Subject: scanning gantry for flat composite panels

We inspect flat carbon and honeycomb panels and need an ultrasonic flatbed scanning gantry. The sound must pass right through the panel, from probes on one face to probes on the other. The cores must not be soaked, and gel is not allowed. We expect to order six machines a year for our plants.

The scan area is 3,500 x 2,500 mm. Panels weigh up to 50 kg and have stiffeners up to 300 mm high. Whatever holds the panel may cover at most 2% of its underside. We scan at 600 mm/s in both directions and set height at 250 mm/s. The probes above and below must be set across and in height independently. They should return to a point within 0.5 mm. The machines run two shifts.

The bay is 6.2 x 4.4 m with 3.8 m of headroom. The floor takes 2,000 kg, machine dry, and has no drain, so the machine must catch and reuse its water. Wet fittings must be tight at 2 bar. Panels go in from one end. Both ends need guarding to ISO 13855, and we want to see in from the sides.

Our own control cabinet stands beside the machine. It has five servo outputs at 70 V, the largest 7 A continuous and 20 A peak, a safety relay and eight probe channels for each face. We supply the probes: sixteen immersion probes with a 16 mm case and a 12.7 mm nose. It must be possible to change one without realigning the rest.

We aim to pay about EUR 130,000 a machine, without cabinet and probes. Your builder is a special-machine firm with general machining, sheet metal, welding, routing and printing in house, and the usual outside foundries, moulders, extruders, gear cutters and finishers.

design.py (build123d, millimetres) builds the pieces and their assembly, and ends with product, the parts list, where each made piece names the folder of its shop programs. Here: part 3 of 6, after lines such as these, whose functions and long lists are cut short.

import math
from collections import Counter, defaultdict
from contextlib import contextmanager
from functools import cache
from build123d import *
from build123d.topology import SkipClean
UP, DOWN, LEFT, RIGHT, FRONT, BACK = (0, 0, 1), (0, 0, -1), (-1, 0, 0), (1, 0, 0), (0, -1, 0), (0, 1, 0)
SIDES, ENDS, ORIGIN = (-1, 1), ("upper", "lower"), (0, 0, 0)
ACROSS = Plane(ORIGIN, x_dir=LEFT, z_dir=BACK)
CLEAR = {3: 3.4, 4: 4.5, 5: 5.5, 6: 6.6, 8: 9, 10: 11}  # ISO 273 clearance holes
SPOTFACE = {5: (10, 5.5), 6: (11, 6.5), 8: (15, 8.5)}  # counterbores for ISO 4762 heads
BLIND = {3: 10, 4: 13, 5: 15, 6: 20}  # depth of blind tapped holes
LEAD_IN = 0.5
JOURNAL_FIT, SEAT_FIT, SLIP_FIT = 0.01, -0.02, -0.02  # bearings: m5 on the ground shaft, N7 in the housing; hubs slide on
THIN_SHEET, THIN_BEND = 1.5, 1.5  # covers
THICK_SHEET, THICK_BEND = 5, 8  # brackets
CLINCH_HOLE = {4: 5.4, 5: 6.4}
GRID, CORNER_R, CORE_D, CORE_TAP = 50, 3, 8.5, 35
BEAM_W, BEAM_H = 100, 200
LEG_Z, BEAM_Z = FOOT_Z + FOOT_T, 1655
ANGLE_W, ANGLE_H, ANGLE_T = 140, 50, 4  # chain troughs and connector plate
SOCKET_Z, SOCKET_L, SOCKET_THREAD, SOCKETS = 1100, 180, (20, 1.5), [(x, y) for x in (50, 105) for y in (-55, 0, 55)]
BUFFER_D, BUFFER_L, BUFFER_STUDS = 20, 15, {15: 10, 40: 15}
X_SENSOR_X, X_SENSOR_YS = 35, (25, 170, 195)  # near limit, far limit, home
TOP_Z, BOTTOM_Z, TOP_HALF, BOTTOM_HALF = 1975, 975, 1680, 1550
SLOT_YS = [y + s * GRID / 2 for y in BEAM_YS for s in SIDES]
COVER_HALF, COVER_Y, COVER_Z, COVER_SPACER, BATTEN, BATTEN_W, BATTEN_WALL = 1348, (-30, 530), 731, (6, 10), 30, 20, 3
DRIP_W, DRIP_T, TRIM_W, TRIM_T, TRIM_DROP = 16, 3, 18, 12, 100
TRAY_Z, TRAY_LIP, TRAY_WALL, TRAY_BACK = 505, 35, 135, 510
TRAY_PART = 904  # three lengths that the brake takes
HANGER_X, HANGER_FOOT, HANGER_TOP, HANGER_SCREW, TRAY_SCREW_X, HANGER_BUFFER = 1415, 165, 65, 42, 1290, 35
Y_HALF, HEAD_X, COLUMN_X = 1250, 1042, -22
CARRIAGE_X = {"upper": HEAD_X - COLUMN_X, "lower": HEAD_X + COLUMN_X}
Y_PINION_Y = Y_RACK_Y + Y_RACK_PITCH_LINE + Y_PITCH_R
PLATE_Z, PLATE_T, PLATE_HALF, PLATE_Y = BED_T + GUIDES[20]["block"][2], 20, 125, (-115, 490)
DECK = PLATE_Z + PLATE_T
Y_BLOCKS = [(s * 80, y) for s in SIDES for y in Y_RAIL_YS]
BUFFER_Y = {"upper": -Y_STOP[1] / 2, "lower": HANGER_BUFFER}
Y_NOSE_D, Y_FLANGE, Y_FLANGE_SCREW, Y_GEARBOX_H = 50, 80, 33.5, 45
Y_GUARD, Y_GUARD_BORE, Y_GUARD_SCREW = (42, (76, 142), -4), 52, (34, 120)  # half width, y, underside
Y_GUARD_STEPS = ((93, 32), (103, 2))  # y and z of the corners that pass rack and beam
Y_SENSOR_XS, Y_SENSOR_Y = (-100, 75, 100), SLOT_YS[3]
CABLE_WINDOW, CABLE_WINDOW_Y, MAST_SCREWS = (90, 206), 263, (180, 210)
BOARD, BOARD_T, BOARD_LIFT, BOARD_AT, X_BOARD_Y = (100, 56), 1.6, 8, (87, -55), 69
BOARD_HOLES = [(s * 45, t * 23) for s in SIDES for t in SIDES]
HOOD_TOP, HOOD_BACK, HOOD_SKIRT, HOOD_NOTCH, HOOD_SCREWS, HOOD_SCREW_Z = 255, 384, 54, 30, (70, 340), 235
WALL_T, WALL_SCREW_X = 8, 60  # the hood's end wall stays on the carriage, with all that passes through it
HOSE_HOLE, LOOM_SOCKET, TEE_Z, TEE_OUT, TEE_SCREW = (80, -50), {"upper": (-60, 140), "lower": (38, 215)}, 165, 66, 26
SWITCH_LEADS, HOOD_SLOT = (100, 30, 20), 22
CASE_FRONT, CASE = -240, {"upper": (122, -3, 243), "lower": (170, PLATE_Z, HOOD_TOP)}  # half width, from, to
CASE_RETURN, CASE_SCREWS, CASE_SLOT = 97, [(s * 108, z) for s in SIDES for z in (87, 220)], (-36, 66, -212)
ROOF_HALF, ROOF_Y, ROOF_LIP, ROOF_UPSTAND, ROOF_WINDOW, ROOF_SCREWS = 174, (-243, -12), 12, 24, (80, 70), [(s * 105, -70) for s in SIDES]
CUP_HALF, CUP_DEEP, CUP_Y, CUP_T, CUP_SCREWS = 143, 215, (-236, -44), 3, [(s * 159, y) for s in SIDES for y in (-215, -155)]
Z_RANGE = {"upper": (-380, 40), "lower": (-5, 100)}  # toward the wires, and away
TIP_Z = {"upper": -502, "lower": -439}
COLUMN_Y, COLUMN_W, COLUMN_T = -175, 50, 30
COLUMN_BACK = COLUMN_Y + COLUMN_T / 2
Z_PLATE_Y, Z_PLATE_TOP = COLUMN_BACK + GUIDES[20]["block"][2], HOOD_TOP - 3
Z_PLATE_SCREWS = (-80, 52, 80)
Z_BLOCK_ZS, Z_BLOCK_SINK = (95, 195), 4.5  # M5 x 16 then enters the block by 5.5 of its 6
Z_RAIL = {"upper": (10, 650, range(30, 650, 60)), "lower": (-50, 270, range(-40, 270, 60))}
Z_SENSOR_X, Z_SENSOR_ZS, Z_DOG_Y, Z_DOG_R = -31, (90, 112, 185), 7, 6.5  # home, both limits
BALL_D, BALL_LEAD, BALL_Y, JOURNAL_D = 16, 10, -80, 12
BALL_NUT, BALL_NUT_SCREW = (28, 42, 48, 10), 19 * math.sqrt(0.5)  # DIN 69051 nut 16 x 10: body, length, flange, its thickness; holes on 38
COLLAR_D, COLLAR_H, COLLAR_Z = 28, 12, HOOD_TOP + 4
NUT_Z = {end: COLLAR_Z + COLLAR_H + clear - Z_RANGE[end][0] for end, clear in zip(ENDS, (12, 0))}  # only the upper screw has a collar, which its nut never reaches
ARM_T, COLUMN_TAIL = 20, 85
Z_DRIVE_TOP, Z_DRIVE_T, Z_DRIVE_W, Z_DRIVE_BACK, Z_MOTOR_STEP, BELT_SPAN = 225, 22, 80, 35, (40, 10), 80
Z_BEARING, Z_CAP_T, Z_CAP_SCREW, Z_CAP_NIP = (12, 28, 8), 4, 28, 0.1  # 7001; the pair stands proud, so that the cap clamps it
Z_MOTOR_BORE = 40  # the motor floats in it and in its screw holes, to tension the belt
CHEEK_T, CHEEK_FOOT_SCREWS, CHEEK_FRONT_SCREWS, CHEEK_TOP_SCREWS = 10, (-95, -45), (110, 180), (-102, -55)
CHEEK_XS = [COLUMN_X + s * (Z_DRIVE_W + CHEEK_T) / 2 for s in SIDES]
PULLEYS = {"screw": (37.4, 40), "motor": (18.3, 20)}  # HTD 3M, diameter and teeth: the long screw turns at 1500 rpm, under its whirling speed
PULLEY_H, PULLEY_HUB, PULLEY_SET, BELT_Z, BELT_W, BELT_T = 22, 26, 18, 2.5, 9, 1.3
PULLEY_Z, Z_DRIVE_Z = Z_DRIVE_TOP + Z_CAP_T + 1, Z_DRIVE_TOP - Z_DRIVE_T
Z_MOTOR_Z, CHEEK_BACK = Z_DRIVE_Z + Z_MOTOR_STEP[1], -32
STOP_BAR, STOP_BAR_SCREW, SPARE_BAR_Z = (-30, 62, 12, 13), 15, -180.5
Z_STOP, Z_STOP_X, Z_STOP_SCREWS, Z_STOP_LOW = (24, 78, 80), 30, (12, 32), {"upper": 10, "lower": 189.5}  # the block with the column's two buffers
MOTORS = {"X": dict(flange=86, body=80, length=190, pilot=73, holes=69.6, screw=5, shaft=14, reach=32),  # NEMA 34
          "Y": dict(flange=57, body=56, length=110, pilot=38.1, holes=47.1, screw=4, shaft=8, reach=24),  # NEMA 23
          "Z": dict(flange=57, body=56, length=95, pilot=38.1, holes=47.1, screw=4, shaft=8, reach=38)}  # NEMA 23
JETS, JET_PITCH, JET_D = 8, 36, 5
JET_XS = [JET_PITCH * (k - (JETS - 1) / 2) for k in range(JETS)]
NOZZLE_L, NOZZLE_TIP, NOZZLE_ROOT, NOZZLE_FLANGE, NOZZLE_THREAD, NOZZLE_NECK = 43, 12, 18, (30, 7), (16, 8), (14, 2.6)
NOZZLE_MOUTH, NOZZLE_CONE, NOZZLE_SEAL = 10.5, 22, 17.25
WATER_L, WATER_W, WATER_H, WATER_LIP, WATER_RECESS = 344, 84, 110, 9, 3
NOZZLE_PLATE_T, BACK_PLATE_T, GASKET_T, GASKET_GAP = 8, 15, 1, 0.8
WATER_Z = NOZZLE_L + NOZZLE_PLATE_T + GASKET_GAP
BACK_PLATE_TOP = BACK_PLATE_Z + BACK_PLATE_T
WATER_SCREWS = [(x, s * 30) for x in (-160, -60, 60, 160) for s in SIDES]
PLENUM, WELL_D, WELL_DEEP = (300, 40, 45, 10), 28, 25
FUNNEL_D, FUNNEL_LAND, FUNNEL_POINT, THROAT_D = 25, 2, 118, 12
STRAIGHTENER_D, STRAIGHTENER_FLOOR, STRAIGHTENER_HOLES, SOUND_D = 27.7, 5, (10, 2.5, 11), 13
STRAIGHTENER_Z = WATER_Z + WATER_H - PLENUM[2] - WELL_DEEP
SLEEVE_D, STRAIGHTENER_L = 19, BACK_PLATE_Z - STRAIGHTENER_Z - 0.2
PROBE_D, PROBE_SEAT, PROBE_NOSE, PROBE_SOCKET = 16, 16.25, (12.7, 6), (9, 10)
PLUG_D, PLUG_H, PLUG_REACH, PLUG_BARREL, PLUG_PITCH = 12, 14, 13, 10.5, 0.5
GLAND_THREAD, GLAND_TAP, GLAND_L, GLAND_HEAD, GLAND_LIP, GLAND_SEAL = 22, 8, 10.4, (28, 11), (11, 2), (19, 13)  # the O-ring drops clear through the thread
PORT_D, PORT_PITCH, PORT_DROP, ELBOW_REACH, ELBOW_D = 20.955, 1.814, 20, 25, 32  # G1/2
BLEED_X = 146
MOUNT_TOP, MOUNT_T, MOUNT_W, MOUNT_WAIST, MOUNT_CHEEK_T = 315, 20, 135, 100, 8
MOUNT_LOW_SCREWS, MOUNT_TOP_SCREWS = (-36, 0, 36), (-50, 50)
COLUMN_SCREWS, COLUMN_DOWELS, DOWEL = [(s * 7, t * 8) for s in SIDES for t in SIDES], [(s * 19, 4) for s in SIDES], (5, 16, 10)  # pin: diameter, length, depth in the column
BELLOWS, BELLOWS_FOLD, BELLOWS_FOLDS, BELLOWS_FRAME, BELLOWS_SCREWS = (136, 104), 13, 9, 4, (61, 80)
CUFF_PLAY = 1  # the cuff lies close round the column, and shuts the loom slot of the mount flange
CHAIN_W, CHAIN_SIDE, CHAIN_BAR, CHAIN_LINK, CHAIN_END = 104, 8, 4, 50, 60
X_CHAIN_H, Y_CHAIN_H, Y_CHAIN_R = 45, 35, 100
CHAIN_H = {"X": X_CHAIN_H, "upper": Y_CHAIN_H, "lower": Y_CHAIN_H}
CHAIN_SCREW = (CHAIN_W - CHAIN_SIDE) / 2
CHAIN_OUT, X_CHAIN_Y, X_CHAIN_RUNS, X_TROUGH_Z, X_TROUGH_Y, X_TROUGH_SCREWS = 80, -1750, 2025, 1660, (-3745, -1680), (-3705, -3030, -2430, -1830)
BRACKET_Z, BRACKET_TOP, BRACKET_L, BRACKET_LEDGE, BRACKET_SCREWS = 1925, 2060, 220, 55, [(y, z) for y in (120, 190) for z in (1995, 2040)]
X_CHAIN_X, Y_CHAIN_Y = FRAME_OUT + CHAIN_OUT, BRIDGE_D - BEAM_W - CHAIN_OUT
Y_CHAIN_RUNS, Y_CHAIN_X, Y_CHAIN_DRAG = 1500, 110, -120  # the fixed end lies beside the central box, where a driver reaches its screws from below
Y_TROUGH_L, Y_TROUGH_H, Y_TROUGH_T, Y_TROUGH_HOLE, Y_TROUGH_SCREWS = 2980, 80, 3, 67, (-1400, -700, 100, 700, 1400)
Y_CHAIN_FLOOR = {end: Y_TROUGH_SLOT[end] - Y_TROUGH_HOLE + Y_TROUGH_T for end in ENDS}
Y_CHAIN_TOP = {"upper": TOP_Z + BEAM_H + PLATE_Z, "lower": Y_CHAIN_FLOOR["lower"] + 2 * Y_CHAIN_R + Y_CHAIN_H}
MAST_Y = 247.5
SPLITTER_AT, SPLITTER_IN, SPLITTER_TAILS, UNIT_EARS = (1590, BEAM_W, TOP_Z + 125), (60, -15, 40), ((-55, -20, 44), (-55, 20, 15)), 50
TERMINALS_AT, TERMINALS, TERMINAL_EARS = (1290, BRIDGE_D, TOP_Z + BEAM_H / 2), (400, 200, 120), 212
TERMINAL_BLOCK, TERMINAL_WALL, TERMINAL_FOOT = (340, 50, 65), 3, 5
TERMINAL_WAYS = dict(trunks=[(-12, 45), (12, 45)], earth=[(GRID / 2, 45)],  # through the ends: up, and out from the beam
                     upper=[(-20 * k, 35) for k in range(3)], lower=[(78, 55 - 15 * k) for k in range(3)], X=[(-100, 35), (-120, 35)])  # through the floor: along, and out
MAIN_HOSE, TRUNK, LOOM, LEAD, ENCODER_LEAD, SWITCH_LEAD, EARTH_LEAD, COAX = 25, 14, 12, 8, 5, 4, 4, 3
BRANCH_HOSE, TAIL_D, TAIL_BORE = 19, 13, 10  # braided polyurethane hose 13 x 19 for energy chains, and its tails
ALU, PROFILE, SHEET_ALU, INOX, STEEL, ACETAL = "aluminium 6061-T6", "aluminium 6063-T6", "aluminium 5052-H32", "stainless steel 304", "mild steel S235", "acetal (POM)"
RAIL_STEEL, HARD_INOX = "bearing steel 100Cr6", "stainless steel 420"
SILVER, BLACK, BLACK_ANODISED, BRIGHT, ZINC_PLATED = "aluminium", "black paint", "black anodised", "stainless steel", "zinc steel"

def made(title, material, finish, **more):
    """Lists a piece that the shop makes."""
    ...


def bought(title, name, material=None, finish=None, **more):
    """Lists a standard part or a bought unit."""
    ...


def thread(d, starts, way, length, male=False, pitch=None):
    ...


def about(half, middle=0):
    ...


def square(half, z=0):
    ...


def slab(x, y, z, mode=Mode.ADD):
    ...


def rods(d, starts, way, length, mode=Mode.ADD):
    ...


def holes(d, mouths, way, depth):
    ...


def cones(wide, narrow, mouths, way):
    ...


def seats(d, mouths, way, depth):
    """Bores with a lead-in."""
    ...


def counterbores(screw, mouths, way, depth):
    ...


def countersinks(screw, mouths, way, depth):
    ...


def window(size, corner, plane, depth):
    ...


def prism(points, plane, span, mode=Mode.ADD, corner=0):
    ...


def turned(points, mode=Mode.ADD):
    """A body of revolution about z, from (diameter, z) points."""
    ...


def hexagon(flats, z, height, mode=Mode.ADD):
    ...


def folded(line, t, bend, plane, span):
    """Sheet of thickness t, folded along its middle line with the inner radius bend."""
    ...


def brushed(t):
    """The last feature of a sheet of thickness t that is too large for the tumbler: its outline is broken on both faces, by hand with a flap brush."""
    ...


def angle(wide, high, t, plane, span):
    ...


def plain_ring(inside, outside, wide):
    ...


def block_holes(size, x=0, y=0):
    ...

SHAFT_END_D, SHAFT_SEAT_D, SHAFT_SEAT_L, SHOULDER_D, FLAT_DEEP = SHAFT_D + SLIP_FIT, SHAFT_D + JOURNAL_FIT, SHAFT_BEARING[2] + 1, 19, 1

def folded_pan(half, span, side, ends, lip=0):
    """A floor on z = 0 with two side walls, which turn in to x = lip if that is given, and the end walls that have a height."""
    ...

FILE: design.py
@bought("Edge trim", "rubber edge trim 18 x 12 for 1.5 sheet", "rubber EPDM", "black rubber")
def make_edge_trim():
    """The origin is the middle of the cover's end, under its top sheet."""
    grip = 6

    def arch(t, span, mode):
        y, z = (COVER_Y[1] - COVER_Y[0] - THIN_SHEET) / 2, THIN_SHEET / 2
        outside, inside = [(y + t / 2, -TRIM_DROP), (y + t / 2, z + t / 2)], [(y - t / 2, z - t / 2), (y - t / 2, -TRIM_DROP)]
        prism(outside + [(-u, v) for u, v in outside[::-1] + inside[::-1]] + inside, Plane.YZ, span, mode)

    with BuildPart() as trim:
        arch(TRIM_T, (-grip, TRIM_W - grip), Mode.ADD)
        arch(THIN_SHEET, (-grip, 0), Mode.SUBTRACT)
    return trim.part


HANGER_H = BOTTOM_Z - BEAM_H - TRAY_Z


@made("Hanger", INOX, "dark grey paint")
def make_hanger():
    """The origin is the top of its inner face."""
    t = THICK_SHEET
    with BuildPart() as hanger:
        folded([(HANGER_TOP, -t / 2), (t / 2, -t / 2), (t / 2, t / 2 - HANGER_H), (-HANGER_FOOT, t / 2 - HANGER_H)], t, THICK_BEND, Plane.XZ, about(BEAM_W / 2))
        holes(CLEAR[8], [(HANGER_SCREW, y, 0) for y in about(GRID / 2)], DOWN, t)
        holes(CLEAR[5], [(TRAY_SCREW_X - HANGER_X, y, -HANGER_H) for y in about(GRID / 2)], UP, t)
        holes(CLEAR[6], [(0, y, -PLATE_Z - PLATE_T / 2) for y in about(BEAM_W / 2 - HANGER_BUFFER)], RIGHT, t)
    return hanger.part


def tray_length(side):
    t = THIN_SHEET
    with BuildPart() as tray:
        folded([(t / 2, -TRAY_LIP), (t / 2, -t / 2), (TRAY_BACK, -t / 2), (TRAY_BACK, TRAY_WALL)], t, THIN_BEND, Plane.YZ, about(TRAY_PART / 2))
        if side:
            holes(CLINCH_HOLE[5], [(side * (TRAY_SCREW_X - TRAY_PART), y, 0) for y in SLOT_YS], DOWN, t)
    return tray.part


TRAY_GREY = "#55554f paint"


@made("Left tray", INOX, TRAY_GREY)
@brushed(THIN_SHEET)
def make_left_tray():
    return tray_length(-1)


@made("Middle tray", INOX, TRAY_GREY)
@brushed(THIN_SHEET)
def make_middle_tray():
    return tray_length(0)


@made("Right tray", INOX, TRAY_GREY)
@brushed(THIN_SHEET)
def make_right_tray():
    return tray_length(1)


# ---------------------------------------------------------------- energy chains

def trough(span, high, t, screws, screw_z, chain_end):
    """Along y; x = 0 lies on the beam."""
    with BuildPart() as length:
        angle(ANGLE_W, high, t, Plane.XZ, (-span[1], -span[0]))
        holes(CLEAR[8], [(0, y, screw_z) for y in screws], RIGHT, t)
        holes(CLEAR[5], [(x, chain_end + CHAIN_END / 2, 0) for x in about(CHAIN_SCREW, CHAIN_OUT)], UP, t)
    return length.part


X_TROUGH_SLOT = BEAM_Z + GRID / 2


@made("X trough", PROFILE, SILVER)
def make_x_trough():
    return trough(X_TROUGH_Y, ANGLE_H, ANGLE_T, X_TROUGH_SCREWS, X_TROUGH_SLOT - X_TROUGH_Z, X_CHAIN_Y)


@made("Y trough", PROFILE, SILVER)
def make_y_trough():
    return trough(about(Y_TROUGH_L / 2), Y_TROUGH_H, Y_TROUGH_T, Y_TROUGH_SCREWS, Y_TROUGH_HOLE, Y_CHAIN_X)


@made("Chain bracket", SHEET_ALU, SILVER)
def make_chain_bracket():
    """The origin is the front of its lower edge, on the end plate."""
    t, reach = THICK_SHEET, X_CHAIN_X - TOP_HALF
    with BuildPart() as bracket:
        folded([(t / 2, BRACKET_TOP - BRACKET_Z), (t / 2, t / 2), (BRACKET_LEDGE, t / 2)], t, THICK_BEND, Plane.XZ, (-BRACKET_L, 0))
        slab((BRACKET_LEDGE, reach + CHAIN_W / 2 + 8), (0, CHAIN_END), (0, t))
        holes(CLEAR[6], [(0, y, z - BRACKET_Z) for y, z in BRACKET_SCREWS], RIGHT, t)
        holes(CLEAR[8], [(X_SENSOR_X, y, 0) for y in X_SENSOR_YS], UP, t)
        holes(CLEAR[5], [(x, CHAIN_END / 2, 0) for x in about(CHAIN_SCREW, reach)], UP, t)
    return bracket.part


MAST_H = Y_CHAIN_TOP["lower"] - Y_CHAIN_H - THICK_SHEET - (BOTTOM_Z - BEAM_H - PLATE_Z)  # to the underside of the ledge that the chain's end stands on


@made("Chain mast", SHEET_ALU, SILVER)
def make_chain_mast():
    t = THICK_SHEET
    with BuildPart() as mast:
        folded([(MAST_SCREWS[0] - 15, t / 2), (MAST_Y, t / 2), (MAST_Y, MAST_H + t / 2), (Y_CHAIN_Y + CHAIN_W / 2 + 8, MAST_H + t / 2)], t, THICK_BEND, Plane.YZ, about(CHAIN_END / 2))
        holes(5, [(0, y, 0) for y in MAST_SCREWS], UP, t)
        holes(CLEAR[5], [(0, y, MAST_H) for y in about(CHAIN_SCREW, Y_CHAIN_Y)], UP, t)
    return mast.part


def chain_runs(total, fixed, moving):
    lower = (total - moving + fixed) / 2
    return lower, total - lower


# For each chain: the floor that it lies on, its top, and its lower and upper run
CHAINS = {"X": (X_TROUGH_Z + ANGLE_T, BRACKET_Z + THICK_SHEET + X_CHAIN_H, *chain_runs(X_CHAIN_RUNS, X_CHAIN_Y, 0)),
          **{end: (Y_CHAIN_FLOOR[end], Y_CHAIN_TOP[end], *chain_runs(Y_CHAIN_RUNS, Y_CHAIN_X, CARRIAGE_X[end] + Y_CHAIN_DRAG)) for end in ENDS}}


def energy_chain(which):
    """The origin is the middle of the loop, and both runs leave it along +x."""
    (floor, top, lower, upper), high = CHAINS[which], CHAIN_H[which]
    radius = (top - floor - high) / 2
    links = [Pos(x, s * radius) for s, run in zip(SIDES, (lower, upper)) for x in range(CHAIN_LINK // 2, int(run) - 10, CHAIN_LINK)]
    bent = round(math.pi * radius / CHAIN_LINK)
    links += [Rot(0, 0, 180 * (k + 0.5) / bent) * Pos(0, radius) for k in range(bent)]
    with BuildSketch() as band:
        Circle(radius + high / 2)
        Circle(radius - high / 2, mode=Mode.SUBTRACT)
        split(bisect_by=Plane.YZ, keep=Keep.BOTTOM)
        for s, run in zip(SIDES, (lower, upper)):
            with Locations((run / 2, s * radius)):
                Rectangle(run, high)
        with Locations(*links):
            Circle(7, mode=Mode.SUBTRACT)
    with BuildSketch() as bars:
        with Locations(*links):
            with GridLocations(0, high - CHAIN_BAR - 1, 1, 2):
                Rectangle(16, CHAIN_BAR - 1)
    with BuildPart() as chain:
        for s in SIDES:
            extrude(Plane.XZ.offset(s * CHAIN_SCREW) * band.sketch, CHAIN_SIDE / 2, both=True)
        extrude(Plane.XZ * bars.sketch, CHAIN_W / 2 - CHAIN_SIDE, both=True)
    return chain.part


CHAIN = "energy chain 88 x 37 inside, with two end links"
Y_CHAIN = f"energy chain 88 x 27 inside, R{Y_CHAIN_R}, without camber, with two end links"
CHAIN_THREADS = thread(5, [(0, y, 0) for y in about(CHAIN_SCREW)], UP, 14)


@bought("X chain", CHAIN, "PA6-GF30", "black plastic")
def make_x_chain():  # it flexes the main hose at every stroke, and so bends at over five of its diameters
    return energy_chain("X")


@bought("Upper Y chain", Y_CHAIN, "PA6-GF30", "black plastic")
def make_upper_y_chain():
    return energy_chain("upper")


@bought("Lower Y chain", Y_CHAIN, "PA6-GF30", "black plastic")
def make_lower_y_chain():
    return energy_chain("lower")


def end_link(high):
    with BuildPart() as link:
        slab(about(CHAIN_END / 2), about(CHAIN_W / 2), (0, high))
        slab(about(CHAIN_END / 2), about(CHAIN_W / 2 - CHAIN_SIDE), (CHAIN_BAR, high - CHAIN_BAR), Mode.SUBTRACT)
        holes(5, [(0, y, 0) for y in about(CHAIN_SCREW)], UP, 14)
    return link.part


@bought("Chain end", CHAIN, "PA6-GF30", "black plastic", threads=CHAIN_THREADS)
def make_chain_end():
    return end_link(X_CHAIN_H)


@bought("Y chain end", Y_CHAIN, "PA6-GF30", "black plastic", threads=CHAIN_THREADS)
def make_y_chain_end():
    return end_link(Y_CHAIN_H)


def unit_ears():
    slab(about(12), about(UNIT_EARS + 10), (0, 4))
    holes(CLEAR[5], [(0, y, 0) for y in about(UNIT_EARS)], UP, 4)


@bought("Flow splitter", "flow splitter, one 19 hose tail to two 13, with balancing screws", "brass CW617N", "brass", grams=600)
def make_flow_splitter():
    with BuildPart() as splitter:
        unit_ears()
        slab(about(25), about(38), (0, 60))
        rods(19, [SPLITTER_IN], LEFT, 40)
        rods(TAIL_D, SPLITTER_TAILS, RIGHT, 35)
    return splitter.part


TERMINAL_UNIT = "terminal block, 64 double-deck ways 20 A at 5.2 pitch, with keyed plugs, in an IP66 case 400 x 200 x 120 with membrane glands"
TERMINAL_SCREWS = [(s * TERMINAL_EARS, t * 1.5 * GRID) for s in SIDES for t in SIDES]


@bought("Terminal box", TERMINAL_UNIT, "PC", "grey plastic", grams=1300)
def make_terminal_box():
    (wide, high, deep), wall = TERMINALS, TERMINAL_WALL
    with BuildPart() as box:
        slab(about(wide / 2), about(high / 2), (0, deep))
        fillet(box.edges().group_by(Axis.Z)[-1], 4)
        for y in about(1.5 * GRID):
            slab(about(TERMINAL_EARS + 10), about(12, y), (0, 4))
        holes(CLEAR[5], [(x, y, 0) for x, y in TERMINAL_SCREWS], UP, 4)
        slab(about(wide / 2 - wall), about(high / 2 - wall), (wall, deep - wall), Mode.SUBTRACT)
        slab(*[about(size / 2 + 2 * TERMINAL_FOOT) for size in TERMINAL_BLOCK[:2]], (0, wall + 2 * TERMINAL_FOOT))
        add(make_terminal_block(), mode=Mode.SUBTRACT)
        for name, s, d in (("trunks", -1, TRUNK), ("earth", 1, EARTH_LEAD)):
            holes(d + 0.5, [(s * wide / 2, up, out) for up, out in TERMINAL_WAYS[name]], (-s, 0, 0), wall)
        holes(LEAD + 0.5, [(-along, -high / 2, out) for name in (*ENDS, "X") for along, out in TERMINAL_WAYS[name]], BACK, wall)
    return box.part


@bought("Terminal block", TERMINAL_UNIT, "brass CW617N", "nickel", grams=900)
def make_terminal_block():
    wide, high, deep = TERMINAL_BLOCK
    with BuildPart() as block:
        slab(about(wide / 2), about(high / 2), (TERMINAL_WALL, deep))
        slab(about(wide / 2 + TERMINAL_FOOT), about(high / 2 + TERMINAL_FOOT), (TERMINAL_WALL, TERMINAL_WALL + TERMINAL_FOOT))
    return block.part


# ---------------------------------------------------------------- carriages

BOARD_SCREWS = [(BOARD_AT[0] + y, BOARD_AT[1] + x) for x, y in BOARD_HOLES]
CHAIN_END_X = Y_CHAIN_DRAG + CHAIN_END / 2
CHAIN_SCREWS = {"upper": [(CHAIN_END_X, y) for y in about(CHAIN_SCREW, Y_CHAIN_Y)], "lower": [(-CHAIN_END_X, y) for y in MAST_SCREWS]}
Y_BLOCK_SCREWS = [hole for x, y in Y_BLOCKS for hole in block_holes(20, x, y)]
Z_BLOCK_SCREWS = [(x, z) for middle in Z_BLOCK_ZS for z, x in block_holes(20, middle, COLUMN_X)]
Z_PLATE_BACK, PLATE_MID = PLATE_Y[0], PLATE_Z + PLATE_T / 2
WALL_Y = HOOD_BACK - WALL_T / 2
Z_STOP_HOLES = {"upper": [Z_STOP_LOW["upper"] + Z_STOP[2] - z for z in Z_STOP_SCREWS], "lower": [Z_STOP_LOW["lower"] + z for z in Z_STOP_SCREWS]}


@made("Carriage plate", ALU, SILVER)
def make_carriage_plate():
    with BuildPart() as plate:
        slab(about(PLATE_HALF), PLATE_Y, (PLATE_Z, DECK))
        window(CABLE_WINDOW, 10, Plane((0, CABLE_WINDOW_Y, PLATE_Z)), PLATE_T)
        seats(Y_NOSE_D, [(0, Y_PINION_Y, DECK)], DOWN, PLATE_T)
        counterbores(5, [(x, y, DECK) for x, y in Y_BLOCK_SCREWS], DOWN, PLATE_T)
        holes(5, [(x, Y_PINION_Y + y, z) for x, y, z in square(Y_FLANGE_SCREW, DECK)], DOWN, BLIND[5])
        holes(3, [(x, y, DECK) for x, y in BOARD_SCREWS], DOWN, BLIND[3])
        holes(5, [(x, Y_GUARD_SCREW[1], PLATE_Z) for x in about(Y_GUARD_SCREW[0])], UP, BLIND[5])
        holes(CLEAR[5], [(x, y, DECK) for end in ENDS for x, y in CHAIN_SCREWS[end]], DOWN, PLATE_T)
        countersinks(6, [(x, y, PLATE_Z) for x in CHEEK_XS for y in CHEEK_FOOT_SCREWS], UP, PLATE_T)
        holes(CLEAR[4], [(x, WALL_Y, DECK) for x in about(WALL_SCREW_X)], DOWN, PLATE_T)
        holes(4, [(x, y, PLATE_Z) for x, y in ROOF_SCREWS], UP, BLIND[4])
        holes(CLEAR[8], [(x, Y_SENSOR_Y, DECK) for x in Y_SENSOR_XS], DOWN, PLATE_T)
        holes(6, [(x, PLATE_Y[0], PLATE_MID) for x in Z_PLATE_SCREWS], BACK, BLIND[6])
        for s in SIDES:
            holes(4, [(s * PLATE_HALF, y, PLATE_MID) for y in HOOD_SCREWS], (-s, 0, 0), BLIND[4])
    return plate.part


@made("Y pinion guard", ACETAL, "black plastic")
def make_y_pinion_guard():
    """A cup round the pinion, open only toward the rack."""
    half, span, low = Y_GUARD
    with BuildPart() as guard:
        slab(about(half), span, (low, PLATE_Z))
        holes(Y_GUARD_BORE, [(0, Y_PINION_Y, PLATE_Z)], DOWN, PLATE_Z)
        for y, z in Y_GUARD_STEPS:
            slab(about(half), (span[0], y), (low, z), Mode.SUBTRACT)
        counterbores(5, [(x, Y_GUARD_SCREW[1], low) for x in about(Y_GUARD_SCREW[0])], UP, PLATE_Z - low)
    return guard.part


Z_PLATE_FRONT_SCREWS = [(x, PLATE_MID) for x in Z_PLATE_SCREWS] + [(x, z) for x in CHEEK_XS for z in CHEEK_FRONT_SCREWS]


@made("Z plate", ALU, SILVER)
def make_z_plate():
    t = Z_PLATE_BACK - Z_PLATE_Y
    with BuildPart() as plate:
        slab(about(PLATE_HALF), (Z_PLATE_Y, Z_PLATE_BACK), (PLATE_Z, Z_PLATE_TOP))
        holes(CLEAR[5], [(x, Z_PLATE_BACK, z) for x, z in Z_BLOCK_SCREWS], FRONT, t)
        holes(SPOTFACE[5][0], [(x, Z_PLATE_BACK, z) for x, z in Z_BLOCK_SCREWS], FRONT, Z_BLOCK_SINK)
        counterbores(6, [(Z_STOP_X, Z_PLATE_BACK, z) for end in ENDS for z in Z_STOP_HOLES[end]], FRONT, t)
        holes(CLEAR[6], [(x, Z_PLATE_BACK, z) for x, z in Z_PLATE_FRONT_SCREWS], FRONT, t)
        holes(CLEAR[4], [(x, Z_PLATE_BACK, z) for x, z in CASE_SCREWS], FRONT, t)
        holes(CLEAR[8], [(COLUMN_X + Z_SENSOR_X, Z_PLATE_BACK, z) for z in Z_SENSOR_ZS], FRONT, t)
        for s in SIDES:
            holes(4, [(s * PLATE_HALF, Z_PLATE_Y + t / 2, HOOD_SCREW_Z)], (-s, 0, 0), BLIND[4])
    return plate.part


Z_BUFFER_Y = COLUMN_Y - COLUMN_T / 2 - STOP_BAR[2] / 2


@made("Z stop", ALU, SILVER)
def make_z_stop():
    """Stands on the Z plate beside the column, whose stop bars meet its two buffers."""
    wide, deep, high = Z_STOP
    with BuildPart() as stop:
        slab(about(wide / 2), (-deep, 0), (0, high))
        holes(6, [(0, 0, z) for z in Z_STOP_SCREWS], FRONT, BLIND[6])
        for z, way in ((0, UP), (high, DOWN)):
            holes(6, [(0, Z_BUFFER_Y - Z_PLATE_Y, z)], way, 14)
    return stop.part


CHEEK_SCREW_Z = Z_DRIVE_TOP - Z_DRIVE_T / 2


@made("Cheek", ALU, SILVER)
def make_cheek():
    with BuildPart() as cheek:
        slab(about(CHEEK_T / 2), (Z_PLATE_BACK, CHEEK_BACK), (DECK, Z_DRIVE_TOP))
        holes(CLEAR[5], [(-CHEEK_T / 2, y, CHEEK_SCREW_Z) for y in CHEEK_TOP_SCREWS], RIGHT, CHEEK_T)
        holes(6, [(0, y, DECK) for y in CHEEK_FOOT_SCREWS], UP, BLIND[6])
        holes(6, [(0, Z_PLATE_BACK, z) for z in CHEEK_FRONT_SCREWS], BACK, BLIND[6])
    return cheek.part


Z_THROUGH = 22


@made("Drive plate", ALU, SILVER)
def make_drive_plate():
    """The origin is the ball screw's axis, on top."""
    m, (shelf, rise), back = MOTORS["Z"], Z_MOTOR_STEP, Z_DRIVE_BACK - BALL_Y
    with BuildPart() as plate:
        slab(about(Z_DRIVE_W / 2), (Z_PLATE_BACK + 1 - BALL_Y, back), (-Z_DRIVE_T, 0))
        slab(about(Z_DRIVE_W / 2), (shelf, back), (-Z_DRIVE_T, rise - Z_DRIVE_T), Mode.SUBTRACT)
        holes(Z_THROUGH, [ORIGIN], DOWN, Z_DRIVE_T)
        seats(Z_BEARING[1] + SEAT_FIT, [ORIGIN], DOWN, 2 * Z_BEARING[2] - Z_CAP_NIP)
        holes(4, [(x, 0, 0) for x in about(Z_CAP_SCREW)], DOWN, BLIND[4])
        seats(Z_MOTOR_BORE, [(0, BELT_SPAN, rise - Z_DRIVE_T)], UP, Z_DRIVE_T)
        holes(CLEAR[5], [(x, BELT_SPAN + y, 0) for x, y, _ in square(m["holes"] / 2)], DOWN, Z_DRIVE_T)
        for s in SIDES:
            holes(5, [(s * Z_DRIVE_W / 2, y - BALL_Y, -Z_DRIVE_T / 2) for y in CHEEK_TOP_SCREWS], (-s, 0, 0), BLIND[5])
    return plate.part


@made("Bearing cap", INOX, BRIGHT)
def make_bearing_cap():
    with BuildPart() as cover:
        with BuildSketch():
            RectangleRounded(2 * Z_CAP_SCREW + 14, Z_BEARING[1] + 12, 6)
        extrude(amount=Z_CAP_T)
        holes(Z_THROUGH, [ORIGIN], UP, Z_CAP_T)
        holes(CLEAR[4], [(x, 0, 0) for x in about(Z_CAP_SCREW)], UP, Z_CAP_T)
    return cover.part


Z_SHOULDER = Z_DRIVE_TOP + Z_CAP_NIP
LOCK_NUT_H, LOCK_NUT_Z = 14, Z_SHOULDER - 2 * Z_BEARING[2]


@bought("Lock nut", "self-locking bearing nut M12 x 1 with collar", "steel C45", "blackened steel", threads=thread(JOURNAL_D, [ORIGIN], DOWN, LOCK_NUT_H, pitch=1))
def make_lock_nut():
    with BuildPart() as nut:
        rods(16.5, [ORIGIN], DOWN, LOCK_NUT_H)
        hexagon(19, -LOCK_NUT_H, 7)
        holes(JOURNAL_D, [ORIGIN], DOWN, LOCK_NUT_H)
    return nut.part


BALL_SCREW, JOURNAL_END = "stainless ball screw 16 x 10 with flanged nut and machined end", LOCK_NUT_Z - LOCK_NUT_H - 2
SCREW_TOP = {end: NUT_Z[end] + BALL_NUT[1] + Z_RANGE[end][1] + 15 for end in ENDS}
JOURNAL_THREAD = thread(JOURNAL_D, [(0, 0, JOURNAL_END)], UP, LOCK_NUT_H + 3, True, 1)


def ball_screw(end):
    top = SCREW_TOP[end]
    with BuildPart() as screw:
        turned([(0, JOURNAL_END), (JOURNAL_D - 1, JOURNAL_END), (JOURNAL_D, JOURNAL_END + LEAD_IN), (JOURNAL_D, Z_SHOULDER), (BALL_D - 1, Z_SHOULDER),
                (BALL_D, Z_SHOULDER + LEAD_IN), (BALL_D, top - 1), (BALL_D - 2, top), (0, top)])
        rods(JOURNAL_D + JOURNAL_FIT, [(0, 0, Z_SHOULDER)], DOWN, 2 * Z_BEARING[2] - 1)
        slab((BALL_D / 2 - FLAT_DEEP, BALL_D), about(BALL_D), about(4, PULLEY_Z + PULLEY_SET), Mode.SUBTRACT)
    return screw.part


@bought("Upper ball screw", BALL_SCREW, HARD_INOX, "blackened steel", threads=JOURNAL_THREAD)
def make_upper_ball_screw():
    return ball_screw("upper")


@bought("Lower ball screw", BALL_SCREW, HARD_INOX, "blackened steel", threads=JOURNAL_THREAD)
def make_lower_ball_screw():
    return ball_screw("lower")


@bought("Ball nut", BALL_SCREW, HARD_INOX, BRIGHT)
def make_ball_nut():
    body, long, flange, t = BALL_NUT
    with BuildPart() as nut:
        turned([(BALL_D + 0.1, 0), (flange, 0), (flange, t), (body - 0.05, t), (body - 0.05, long - LEAD_IN), (body - 1, long), (BALL_D + 0.1, long)])
        holes(CLEAR[5], square(BALL_NUT_SCREW), UP, t)
    return nut.part


COLLAR_SET = (COLLAR_D / 2, 0, COLLAR_H / 2)


@bought("Stop collar", "shaft collar DIN 705, bore 16, for a set screw M6", INOX, BRIGHT, threads=thread(6, [COLLAR_SET], LEFT, (COLLAR_D - BALL_D) / 2))
def make_stop_collar():  # it keeps the nut off the hood while the column is off; in service the buffers end the stroke
    with BuildPart() as collar:
        add(plain_ring(BALL_D, COLLAR_D, COLLAR_H))
        holes(6, [COLLAR_SET], LEFT, COLLAR_D / 2)
    return collar.part


def pulley(which, bore):
    (d, count), flange, teeth = PULLEYS[which], 1.5, BELT_W + 2
    with BuildPart() as wheel:
        with BuildSketch(Plane.XY.offset(flange)):
            Circle(d / 2)
            with PolarLocations(d / 2 - 0.3, count):
                Circle(0.9, mode=Mode.SUBTRACT)
        extrude(amount=teeth)
        rods(d + 5, [ORIGIN, (0, 0, flange + teeth)], UP, flange)
        rods(PULLEY_HUB, [(0, 0, PULLEY_H)], DOWN, PULLEY_H - 2 * flange - teeth)
        seats(bore, [ORIGIN], UP, PULLEY_H)
        holes(4, [(0, 0, PULLEY_SET)], RIGHT, PULLEY_HUB)
    return wheel.part


def pulley_thread(bore):
    return thread(4, [(PULLEY_HUB / 2, 0, PULLEY_SET)], LEFT, (PULLEY_HUB - bore) / 2 + FLAT_DEEP)


@bought("Screw pulley", "timing pulley HTD 3M, 40 teeth, bore 16", ALU, SILVER, threads=pulley_thread(BALL_D))
def make_screw_pulley():
    return pulley("screw", BALL_D)

@bought("Motor pulley", "timing pulley HTD 3M, 20 teeth, bore 8", ALU, SILVER, threads=pulley_thread(MOTORS["Z"]["shaft"]))
def make_motor_pulley():
    return pulley("motor", MOTORS["Z"]["shaft"])


@bought("Belt", "timing belt HTD 252-3M-9", "rubber CR", "black rubber")
def make_belt():
    """The origin is the ball screw's axis."""
    lean = math.asin((PULLEYS["screw"][0] - PULLEYS["motor"][0]) / 2 / BELT_SPAN)
    with BuildPart() as belt:
        for t, mode in ((BELT_T, Mode.ADD), (0, Mode.SUBTRACT)):
            wheels = [(PULLEYS[which][0] / 2 + t, y) for which, y in (("screw", 0), ("motor", BELT_SPAN))]
            run = [(r * math.cos(lean), y + r * math.sin(lean)) for r, y in wheels]
            with BuildSketch() as loop:
                with BuildLine():
                    for s in SIDES:
                        Line(*[(s * x, y) for x, y in run])
                    for s, (r, middle), (x, y) in zip(SIDES, wheels, run):
                        ThreePointArc((x, y), (0, middle + s * r), (-x, y))
                make_face()
            extrude(loop.sketch, BELT_W, dir=UP, mode=mode)
    return belt.part


ARM_Z = {end: NUT_Z[end] + BALL_NUT[3] + ARM_T / 2 for end in ENDS}


@made("Nut arm", ALU, BLACK_ANODISED)
def make_nut_arm():
    """The origin is the ball screw's axis, on the nut's flange."""
    with BuildPart() as arm:
        slab(about(COLUMN_W / 2), (COLUMN_BACK - BALL_Y, COLUMN_W / 2), (0, ARM_T))
        seats(BALL_NUT[0], [ORIGIN], UP, ARM_T)
        holes(5, square(BALL_NUT_SCREW), UP, ARM_T)
        holes(6, [(x, COLUMN_BACK - BALL_Y, ARM_T / 2) for x in about(STOP_BAR_SCREW)], BACK, BLIND[6])
    return arm.part


@made("Stop bar", ALU, SILVER)
def make_stop_bar():  # two on each column meet the buffers; one backs the nut arm's screws, and one lies over the upper head
    left, right, t, high = STOP_BAR
    with BuildPart() as bar:
        slab((left, right), (-t, 0), about(high / 2))
        holes(CLEAR[6], [(x, 0, 0) for x in about(STOP_BAR_SCREW)], FRONT, t)
    return bar.part


COLUMN_Z = {end: (TIP_Z[end] + MOUNT_TOP, NUT_Z[end] + COLUMN_TAIL) for end in ENDS}
Z_DOGS = {end: (Z_SENSOR_ZS[1] - Z_RANGE[end][1], Z_SENSOR_ZS[2] - Z_RANGE[end][0]) for end in ENDS}  # steel screw heads, whose rims trip the switches before the buffers
BAR_REACH = Z_STOP[2] / 2 + BUFFER_L + STOP_BAR[3] / 2
STOP_BAR_ZS = {end: [Z_STOP_LOW[end] + Z_STOP[2] / 2 + s * BAR_REACH - z for s, z in zip((1, -1), Z_RANGE[end])] for end in ENDS}  # for each end of the range
TAPPED_BAR_ZS = {"upper": [*STOP_BAR_ZS["upper"], SPARE_BAR_Z], "lower": STOP_BAR_ZS["lower"][1:]}  # the lower column's other bar is that of its nut arm
DOWEL_PRESS, DOWEL_SLIP = DOWEL[0] - 0.02, DOWEL[0] + 0.02
DOWEL_SLOT_L, DOWEL_SLOT_DEEP = 7, 7  # in the mount flange, along the line of the pins
CLIP_X, CLIP_W = 18, 12
CONDUIT_BAND, CONDUIT_BAND_T, CONDUIT_TAB, CONDUIT_SCREW = 15, 2, 28, (7, COLUMN_Z["upper"][1] - 33)  # the clamp on the upper column's side, over the nut arm


def column(end):
    (low, high), front = COLUMN_Z[end], -COLUMN_T / 2
    with BuildPart() as bar:
        slab(about(COLUMN_W / 2), about(COLUMN_T / 2), (low, high))
        holes(5, [(0, -front, z) for z in Z_RAIL[end][2]], FRONT, BLIND[5])
        holes(CLEAR[6], [(x, front, ARM_Z[end]) for x in about(STOP_BAR_SCREW)], BACK, COLUMN_T)
        holes(8, [(-COLUMN_W / 2, Z_DOG_Y, z) for z in Z_DOGS[end]], RIGHT, 15)
        holes(6, [(x, y, low) for x, y in COLUMN_SCREWS], UP, BLIND[6])
        holes(DOWEL_PRESS, [(x, y, low) for x, y in COLUMN_DOWELS], UP, DOWEL[2] + 2)
        holes(6, [(x, front, z) for x in about(STOP_BAR_SCREW) for z in TAPPED_BAR_ZS[end]], BACK, 12)
        if end == "upper":
            holes(5, [(x, 0, high) for x in about(CLIP_X)], DOWN, BLIND[5])
            holes(6, [(COLUMN_W / 2, *CONDUIT_SCREW)], LEFT, BLIND[6])
    return bar.part


@made("Upper column", ALU, BLACK_ANODISED)
def make_upper_column():
    return column("upper")


@made("Lower column", ALU, BLACK_ANODISED)
def make_lower_column():
    return column("lower")


GROMMET, CONDUITS = (BRANCH_HOSE + 1, 30, 36), {"upper": 26, "lower": 16}


CONDUIT_R, CONDUIT_CLAMP_AT = CONDUITS["upper"] / 2 + CONDUIT_BAND_T, (COLUMN_X + COLUMN_W / 2, COLUMN_Y + CONDUIT_SCREW[0], CONDUIT_SCREW[1])


@bought("Conduit clamp", "rubber-lined P-clip DIN 3016, 26 x 15, for M6", INOX, BRIGHT)
def make_conduit_clamp():
    """The origin is the screw's hole, on the column's side."""
    centre = (CONDUIT_R, CONDUIT_TAB, -CONDUIT_BAND / 2)
    with BuildPart() as clamp:
        slab((0, CONDUIT_BAND_T), (-CONDUIT_BAND / 2, CONDUIT_TAB), about(CONDUIT_BAND / 2))
        rods(2 * CONDUIT_R, [centre], UP, CONDUIT_BAND)
        holes(CONDUITS["upper"], [centre], UP, CONDUIT_BAND)
        holes(CLEAR[6], [ORIGIN], RIGHT, CONDUIT_BAND_T)
    return clamp.part


@bought("Hose grommet", "slit grommet 20 for a 30 hole in 1.5 sheet", "rubber EPDM", "black rubber")
def make_hose_grommet():
    bore, groove, rim = GROMMET
    with BuildPart() as grommet:
        turned([(bore, 3), (rim - 2, 3), (rim, 2), (rim, 0), (groove, 0), (groove, -THIN_SHEET), (groove + 2, -THIN_SHEET), (groove - 2, -THIN_SHEET - 3), (bore, -THIN_SHEET - 3)])
    return grommet.part


def end_wall(end):
    (lead_x, lead_w, lead_h), (x, z) = SWITCH_LEADS, LOOM_SOCKET[end]
    with BuildPart() as wall:
        slab(about(PLATE_HALF), about(WALL_T / 2, WALL_Y), (DECK, Z_PLATE_TOP))
        window((lead_w, 2 * lead_h), 5, Plane((lead_x, HOOD_BACK, DECK), x_dir=RIGHT, z_dir=FRONT), WALL_T)
        holes(SOCKET_THREAD[0], [(x, HOOD_BACK, z)], FRONT, WALL_T)
        holes(4, [(x, WALL_Y, DECK) for x in about(WALL_SCREW_X)], UP, BLIND[4])
        for s in SIDES:
            holes(4, [(s * PLATE_HALF, WALL_Y, HOOD_SCREW_Z)], (-s, 0, 0), BLIND[4])
        if end == "lower":
            holes(24, [(0, HOOD_BACK, TEE_Z)], FRONT, WALL_T)
            holes(4, [(0, HOOD_BACK, z) for z in about(TEE_SCREW, TEE_Z)], FRONT, WALL_T)
    return wall.part


def socket_thread(end):
    x, z = LOOM_SOCKET[end]
    return thread(SOCKET_THREAD[0], [(x, HOOD_BACK, z)], FRONT, WALL_T, pitch=SOCKET_THREAD[1])


@made("Upper end wall", ALU, SILVER, threads=socket_thread("upper"))
def make_upper_end_wall():
    return end_wall("upper")


@made("Lower end wall", ALU, SILVER, threads=socket_thread("lower"))
def make_lower_end_wall():
    return end_wall("lower")


HOOD_X, HOOD_Z, HOOD_SEAM = PLATE_HALF + THIN_SHEET / 2, HOOD_TOP - THIN_SHEET / 2, 0.5
HOOD_HOLES = [(y, PLATE_MID) for y in HOOD_SCREWS] + [(y, HOOD_SCREW_Z) for y in ((Z_PLATE_Y + Z_PLATE_BACK) / 2, WALL_Y)]


def hood(end, line):
    """Folded along the line of (x, z) points."""
    half = PLATE_HALF + THIN_SHEET
    folded([(-x, z) for x, z in line], THIN_SHEET, THIN_BEND, ACROSS, (Z_PLATE_Y, HOOD_BACK))
    window((HOOD_NOTCH, 2 * (DECK + 2 - HOOD_SKIRT)), 5, Plane((-half, BUFFER_Y[end], HOOD_SKIRT), x_dir=BACK, z_dir=RIGHT), 2 * half)
    holes(CLEAR[4], [(-half, y, z) for y, z in HOOD_HOLES], RIGHT, 2 * half)


def hood_slot(x, wide, y):
    """Open at the front."""
    window((wide, 2 * (y - Z_PLATE_Y)), 8, Plane((x, Z_PLATE_Y, HOOD_TOP - THIN_SHEET)), THIN_SHEET)


@made("Upper hood", INOX, BRIGHT)
@brushed(THIN_SHEET)
def make_upper_hood():
    """It slides back off the ball screw and the hose."""
    with BuildPart() as cover:
        hood("upper", [(-HOOD_X, HOOD_SKIRT), (-HOOD_X, HOOD_Z), (HOOD_X, HOOD_Z), (HOOD_X, HOOD_SKIRT)])
        hood_slot(COLUMN_X, HOOD_SLOT, BALL_Y + HOOD_SLOT / 2)
        hood_slot(HOSE_HOLE[0], GROMMET[0], HOSE_HOLE[1])
        holes(GROMMET[1], [(*HOSE_HOLE, HOOD_TOP)], DOWN, THIN_SHEET)
    return cover.part


@made("Lower hood", INOX, BRIGHT)
@brushed(THIN_SHEET)
def make_lower_hood():
    """One of two halves, which come off sideways over the tray; the seam between them drains."""
    with BuildPart() as cover:
        hood("lower", [(-HOOD_X, HOOD_SKIRT), (-HOOD_X, HOOD_Z), (-HOOD_SEAM, HOOD_Z)])
        hood_slot(0, HOOD_SLOT - 2 * COLUMN_X, BALL_Y + HOOD_SLOT / 2)
    return cover.part


@made("Lower hood door", INOX, BRIGHT)
@brushed(THIN_SHEET)
def make_lower_hood_door():
    with BuildPart() as cover:
        hood("lower", [(HOOD_SEAM, HOOD_Z), (HOOD_X, HOOD_Z), (HOOD_X, HOOD_SKIRT)])
    return cover.part


BELLOWS_FEET = [(x, COLUMN_Y) for x in about(BELLOWS_SCREWS[1], COLUMN_X)]


ROOF_Z = PLATE_Z - THIN_SHEET


@made("Roof", INOX, BRIGHT)
@brushed(THIN_SHEET)
def make_roof():
    """Covers all of the lower carriage that stands out from under the splash cover, and turns up behind the cover's drip lip."""
    t, (front, back), relief = THIN_SHEET, ROOF_Y, THIN_SHEET + THIN_BEND + 0.5
    x, z = ROOF_HALF - t / 2, ROOF_Z + t / 2
    with BuildPart() as roof:
        folded([(-x, z + ROOF_LIP), (-x, z), (x, z), (x, z + ROOF_LIP)], t, THIN_BEND, ACROSS, (front, back - relief))
        folded([(back - 2 * relief, z), (back - t / 2, z), (back - t / 2, z - ROOF_UPSTAND)], t, THIN_BEND, Plane.YZ, about(ROOF_HALF - relief))
        window(ROOF_WINDOW, 5, Plane((COLUMN_X, COLUMN_Y, ROOF_Z)), t)
        holes(CLEAR[4], [(x, y, ROOF_Z) for x, y in BELLOWS_FEET + ROOF_SCREWS], UP, t)
    return roof.part


def front_case(end):
    (half, low, high), deep, (left, right, front) = CASE[end], Z_PLATE_Y - CASE_FRONT, CASE_SLOT
    with BuildPart() as case:
        add(ACROSS.offset(CASE_FRONT) * folded_pan(half, (low, high), deep, (deep, deep), CASE_RETURN))
        window((right - left, 2 * (Z_PLATE_Y - front)), 5, Plane((COLUMN_X + (left + right) / 2, Z_PLATE_Y, low)), high - low)
        holes(CLINCH_HOLE[4], [(x, Z_PLATE_Y, z) for x, z in CASE_SCREWS], FRONT, THIN_SHEET)
        if end == "lower":
            holes(CLINCH_HOLE[4], [(x, y, low) for x, y in BELLOWS_FEET], UP, THIN_SHEET)
            holes(CLINCH_HOLE[4], [(x, y, high) for x, y in CUP_SCREWS], DOWN, THIN_SHEET)
    return case.part


@made("Upper case", INOX, BRIGHT)
@brushed(THIN_SHEET)
def make_upper_case():
    return front_case("upper")


@made("Lower case", INOX, BRIGHT)
@brushed(THIN_SHEET)
def make_lower_case():
    return front_case("lower")


@made("Cup", "acrylic", "clear")
def make_cup():
    """Open at the back, where it drains and slides off the column's end."""
    t = CUP_T
    half = [(CUP_HALF - t / 2, CUP_DEEP - t / 2), (CUP_HALF - t / 2, t / 2), (CASE["lower"][0], t / 2)]
    with BuildPart() as cup:
        folded([(-x, z) for x, z in half[::-1]] + half, t, t, ACROSS, (CUP_Y[0] + t, CUP_Y[1] - t))
        holes(CLEAR[4], [(x, y, 0) for x, y in CUP_SCREWS], UP, t)
    return cup.part


@made("Cup panel", "acrylic", "clear")
def make_cup_panel():
    with BuildPart() as panel:
        with BuildSketch():
            RectangleRounded(2 * CUP_HALF, CUP_DEEP - 1, 2 * CUP_T)
        extrude(amount=CUP_T)
    return panel.part


BELLOWS_NAME, BELLOWS_L = "folded bellows 136 x 104 of coated cloth, with a flange and a cuff", ROOF_Z - COLUMN_Z["lower"][0] - BELLOWS_FRAME


def bellows_frame(wide, opening):
    slab(about(wide / 2), about(BELLOWS[1] / 2), (0, BELLOWS_FRAME))
    slab(*[about(size / 2) for size in opening], (0, BELLOWS_FRAME), Mode.SUBTRACT)


@bought("Bellows", BELLOWS_NAME, "rubber CR", "black rubber")
def make_bellows():
    """z = 0 lies on the roof."""
    rise = (BELLOWS_L - BELLOWS_FRAME) / (2 * BELLOWS_FOLDS)
    with BuildPart() as folds:
        for wall, mode in ((0, Mode.ADD), (1, Mode.SUBTRACT)):
            sections = [Plane.XY.offset(BELLOWS_FRAME + k * rise) * Face.make_rect(*[size - 2 * wall - 2 * BELLOWS_FOLD * (1 - k % 2) for size in BELLOWS]) for k in range(2 * BELLOWS_FOLDS + 1)]
            loft(sections, ruled=True, mode=mode)
        bellows_frame(2 * BELLOWS_SCREWS[1] + 16, [size - 2 * (BELLOWS_FOLD + 1) for size in BELLOWS])
        holes(CLEAR[4], [(x, 0, 0) for x in about(BELLOWS_SCREWS[1])], UP, BELLOWS_FRAME)
    return folds.part


@bought("Bellows cuff", BELLOWS_NAME, ALU, BLACK, threads=thread(4, [(x, 0, 0) for x in about(BELLOWS_SCREWS[0])], UP, BELLOWS_FRAME))
def make_bellows_cuff():
    with BuildPart() as cuff:
        bellows_frame(BELLOWS[0], (COLUMN_W + CUFF_PLAY, COLUMN_T + CUFF_PLAY))
        holes(4, [(x, 0, 0) for x in about(BELLOWS_SCREWS[0])], UP, BELLOWS_FRAME)
    return cuff.part


@made("Junction board", "FR4", "green plastic")
def make_junction_board():
    with BuildPart() as board:
        slab(about(BOARD[0] / 2), about(BOARD[1] / 2), (0, BOARD_T))
        holes(3.2, [(x, y, 0) for x, y in BOARD_HOLES], UP, BOARD_T)
    return board.part


@bought("Board spacer", "spacer 3.2 x 6 x 8", "PA6", "white plastic")
def make_board_spacer():
    return plain_ring(3.2, 6, BOARD_LIFT)


# ---------------------------------------------------------------- water boxes

NOZZLE_END = NOZZLE_L + NOZZLE_THREAD[1]
# (diameter, z): outside from the tip, and the bore from the tip
NOZZLE_OUTSIDE = [(NOZZLE_TIP - 1, 0), (NOZZLE_TIP, LEAD_IN), (NOZZLE_ROOT, NOZZLE_L - NOZZLE_FLANGE[1]), (NOZZLE_FLANGE[0], NOZZLE_L - NOZZLE_FLANGE[1]), (NOZZLE_FLANGE[0], NOZZLE_L),
                  (NOZZLE_NECK[0], NOZZLE_L), (NOZZLE_NECK[0], NOZZLE_L + NOZZLE_NECK[1]), (NOZZLE_THREAD[0], NOZZLE_L + NOZZLE_NECK[1]),
                  (NOZZLE_THREAD[0], NOZZLE_END - LEAD_IN), (NOZZLE_THREAD[0] - 1, NOZZLE_END)]
NOZZLE_BORE = [(JET_D, 0), (JET_D, NOZZLE_END - NOZZLE_CONE), (NOZZLE_MOUTH, NOZZLE_END)]
BLACK_PLASTIC, WHITE_PLASTIC = "black plastic", "#f4f2ec plastic"


@made("Nozzle", ACETAL, BLACK_PLASTIC, threads=thread(NOZZLE_THREAD[0], [(0, 0, NOZZLE_END)], DOWN, NOZZLE_THREAD[1] - NOZZLE_NECK[1], True, 1))
def make_nozzle():
    with BuildPart() as nozzle:
        turned(NOZZLE_OUTSIDE + NOZZLE_BORE[::-1])
    return nozzle.part


def along_jets(z):
    return [(x, 0, z) for x in JET_XS]


def water_screws(z):
    return [(x, y, z) for x, y in WATER_SCREWS]


@made("Nozzle plate", ALU, BLACK_ANODISED, threads=thread(NOZZLE_THREAD[0], along_jets(NOZZLE_NECK[1]), UP, NOZZLE_PLATE_T - NOZZLE_NECK[1], pitch=1))
def make_nozzle_plate():
    with BuildPart() as plate:
        slab(about(WATER_L / 2), about(WATER_W / 2), (0, NOZZLE_PLATE_T))
        holes(NOZZLE_THREAD[0], along_jets(0), UP, NOZZLE_PLATE_T)
        seats(NOZZLE_SEAL, along_jets(0), UP, NOZZLE_NECK[1])
        holes(CLEAR[5], water_screws(0), UP, NOZZLE_PLATE_T)
    return plate.part


@made("Gasket", "rubber EPDM", "black rubber")
def make_gasket():
    with BuildPart() as gasket:
        slab(about(WATER_L / 2 - 1), about(WATER_W / 2 - 1), about(GASKET_T / 2))
        window(PLENUM[:2], PLENUM[3], Plane.XY.offset(-GASKET_T / 2), GASKET_T)
        holes(CLEAR[5], water_screws(-GASKET_T / 2), UP, GASKET_T)
    return gasket.part


FUNNEL_Z, FUNNEL_CONE = STRAIGHTENER_Z - WATER_Z - FUNNEL_LAND, (FUNNEL_D - THROAT_D) / 2 / math.tan(math.radians(FUNNEL_POINT / 2))


@made("Water box", ACETAL, WHITE_PLASTIC)
def make_water_box():
    floor = WATER_H - PLENUM[2]
    with BuildPart() as box:
        slab(about(WATER_L / 2), about(WATER_W / 2), (0, WATER_H))
        for s in SIDES:
            slab(about(WATER_L / 2), (s * WATER_W / 2, s * (WATER_W / 2 - WATER_RECESS)), (WATER_LIP, WATER_H - WATER_LIP), Mode.SUBTRACT)
            holes(PORT_D, [(s * WATER_L / 2, 0, WATER_H - PORT_DROP)], (-s, 0, 0), (WATER_L - PLENUM[0]) / 2 + 2)
        window(PLENUM[:2], PLENUM[3], Plane.XY.offset(floor), PLENUM[2])
        seats(WELL_D, along_jets(floor), DOWN, WELL_DEEP)
        holes(FUNNEL_D, along_jets(FUNNEL_Z), UP, FUNNEL_LAND)
        with Locations(*along_jets(FUNNEL_Z)):
            Cone(THROAT_D / 2, FUNNEL_D / 2, FUNNEL_CONE, align=(Align.CENTER, Align.CENTER, Align.MAX), mode=Mode.SUBTRACT)
        holes(THROAT_D, along_jets(0), UP, floor)
        holes(5, water_screws(0), UP, BLIND[5])
        holes(5, water_screws(WATER_H), DOWN, BLIND[6])
    return box.part


@made("Straightener", ACETAL, WHITE_PLASTIC)
def make_straightener():
    """Leads the water round the probe through a ring of fine holes. The probe's nose stands proud of it, and its sleeve reaches the back plate, which keeps it in its well."""
    count, d, radius = STRAIGHTENER_HOLES
    with BuildPart() as insert:
        rods(STRAIGHTENER_D, [ORIGIN], UP, WELL_DEEP)
        with PolarLocations(radius, count):
            Hole(d / 2)
        rods(SLEEVE_D, [ORIGIN], UP, STRAIGHTENER_L)
        holes(SOUND_D, [ORIGIN], UP, STRAIGHTENER_L)
        seats(PROBE_SEAT, [(0, 0, STRAIGHTENER_L)], DOWN, STRAIGHTENER_L - STRAIGHTENER_FLOOR)
    return insert.part


PROBE_Z = STRAIGHTENER_Z + STRAIGHTENER_FLOOR
PROBE_TOP = BACK_PLATE_TOP + GLAND_HEAD[1] - GLAND_LIP[1]
PROBE_L, PLUG_GRIP = PROBE_TOP - PROBE_Z, PROBE_SOCKET[1] - GLAND_LIP[1] - 1
PLUG_Z = PROBE_TOP + PROBE_SOCKET[1] - PLUG_GRIP


@bought("Probe", "ultrasonic immersion probe 2.25 MHz, case 16 with nose 12.7, threaded coaxial socket", INOX, BRIGHT, grams=70,
        threads=thread(PROBE_SOCKET[0], [(0, 0, PROBE_L + PROBE_SOCKET[1])], DOWN, PLUG_GRIP, True, PLUG_PITCH))
def make_probe():
    """z = 0 is its shoulder."""
    (nose, reach), (socket, high) = PROBE_NOSE, PROBE_SOCKET
    with BuildPart() as probe:
        turned([(0, -reach), (nose - 1, -reach), (nose, LEAD_IN - reach), (nose, 0), (PROBE_D - 1, 0), (PROBE_D, LEAD_IN), (PROBE_D, PROBE_L), (socket, PROBE_L), (socket, PROBE_L + high), (0, PROBE_L + high)])
    return probe.part


@bought("Probe plug", "sealed right-angle coaxial plug with coupling nut", "brass CW617N", BLACK, grams=8, threads=thread(PROBE_SOCKET[0], [ORIGIN], UP, PLUG_GRIP, pitch=PLUG_PITCH))
def make_probe_plug():
    with BuildPart() as plug:
        rods(PLUG_D, [ORIGIN], UP, PLUG_H)
        rods(5, [(0, 0, PLUG_BARREL)], BACK, PLUG_REACH)
        holes(PROBE_SOCKET[0], [ORIGIN], UP, PLUG_GRIP)
    return plug.part


GLAND_NOSE, GLAND_RELIEF, GLAND_SHANK = 18.7, (20.7, 1.6), GLAND_TAP - 1.5  # it stays off the tap's lead
GLAND_OUTSIDE = [(GLAND_NOSE, -GLAND_L), (GLAND_NOSE, -GLAND_SHANK), (GLAND_RELIEF[0], -GLAND_SHANK), (GLAND_THREAD, LEAD_IN - GLAND_SHANK), (GLAND_THREAD, -GLAND_RELIEF[1]),
                 (GLAND_RELIEF[0], -GLAND_RELIEF[1]), (GLAND_RELIEF[0], 0), (GLAND_HEAD[0], 0), (GLAND_HEAD[0], GLAND_HEAD[1])]


@made("Gland", "stainless steel 303", BRIGHT, threads=thread(GLAND_THREAD, [(0, 0, LEAD_IN - GLAND_SHANK)], UP, GLAND_SHANK - LEAD_IN - GLAND_RELIEF[1], True, 1))
def make_gland():
    """Knurled; it shuts the O-ring's groove, and its lip holds the probe down."""
    lip = GLAND_HEAD[1] - GLAND_LIP[1]
    with BuildPart() as gland:
        turned(GLAND_OUTSIDE + [(GLAND_LIP[0], GLAND_HEAD[1]), (GLAND_LIP[0], lip), (PROBE_SEAT, lip), (PROBE_SEAT, -GLAND_L)])
    return gland.part


@made("Back plate", ALU, BLACK_ANODISED, threads=thread(GLAND_THREAD, along_jets(BACK_PLATE_T), DOWN, GLAND_TAP, pitch=1))
def make_back_plate():
    with BuildPart() as plate:
        slab(about(WATER_L / 2), about(WATER_W / 2), (0, BACK_PLATE_T))
        holes(PROBE_SEAT, along_jets(0), UP, BACK_PLATE_T)
        holes(GLAND_SEAL[0], along_jets(BACK_PLATE_T), DOWN, GLAND_SEAL[1])
        holes(GLAND_THREAD, along_jets(BACK_PLATE_T), DOWN, GLAND_TAP)
        cones(GLAND_THREAD - 1, GLAND_SEAL[0], along_jets(BACK_PLATE_T - GLAND_TAP), DOWN)
        holes(CLEAR[5], water_screws(0), UP, BACK_PLATE_T)
        holes(5, [(x, 0, 0) for x in about(BLEED_X)], UP, BACK_PLATE_T)
        for s in SIDES:
            holes(5, [(x, s * WATER_W / 2, BACK_PLATE_T / 2) for x in MOUNT_LOW_SCREWS], (0, -s, 0), 12)
    return plate.part


BLEED_H, BLEED_TUBE, BLEED_SOCKET, TUBE_BLUE = 20, (6, 4), 8, "#8fb4e6 plastic"
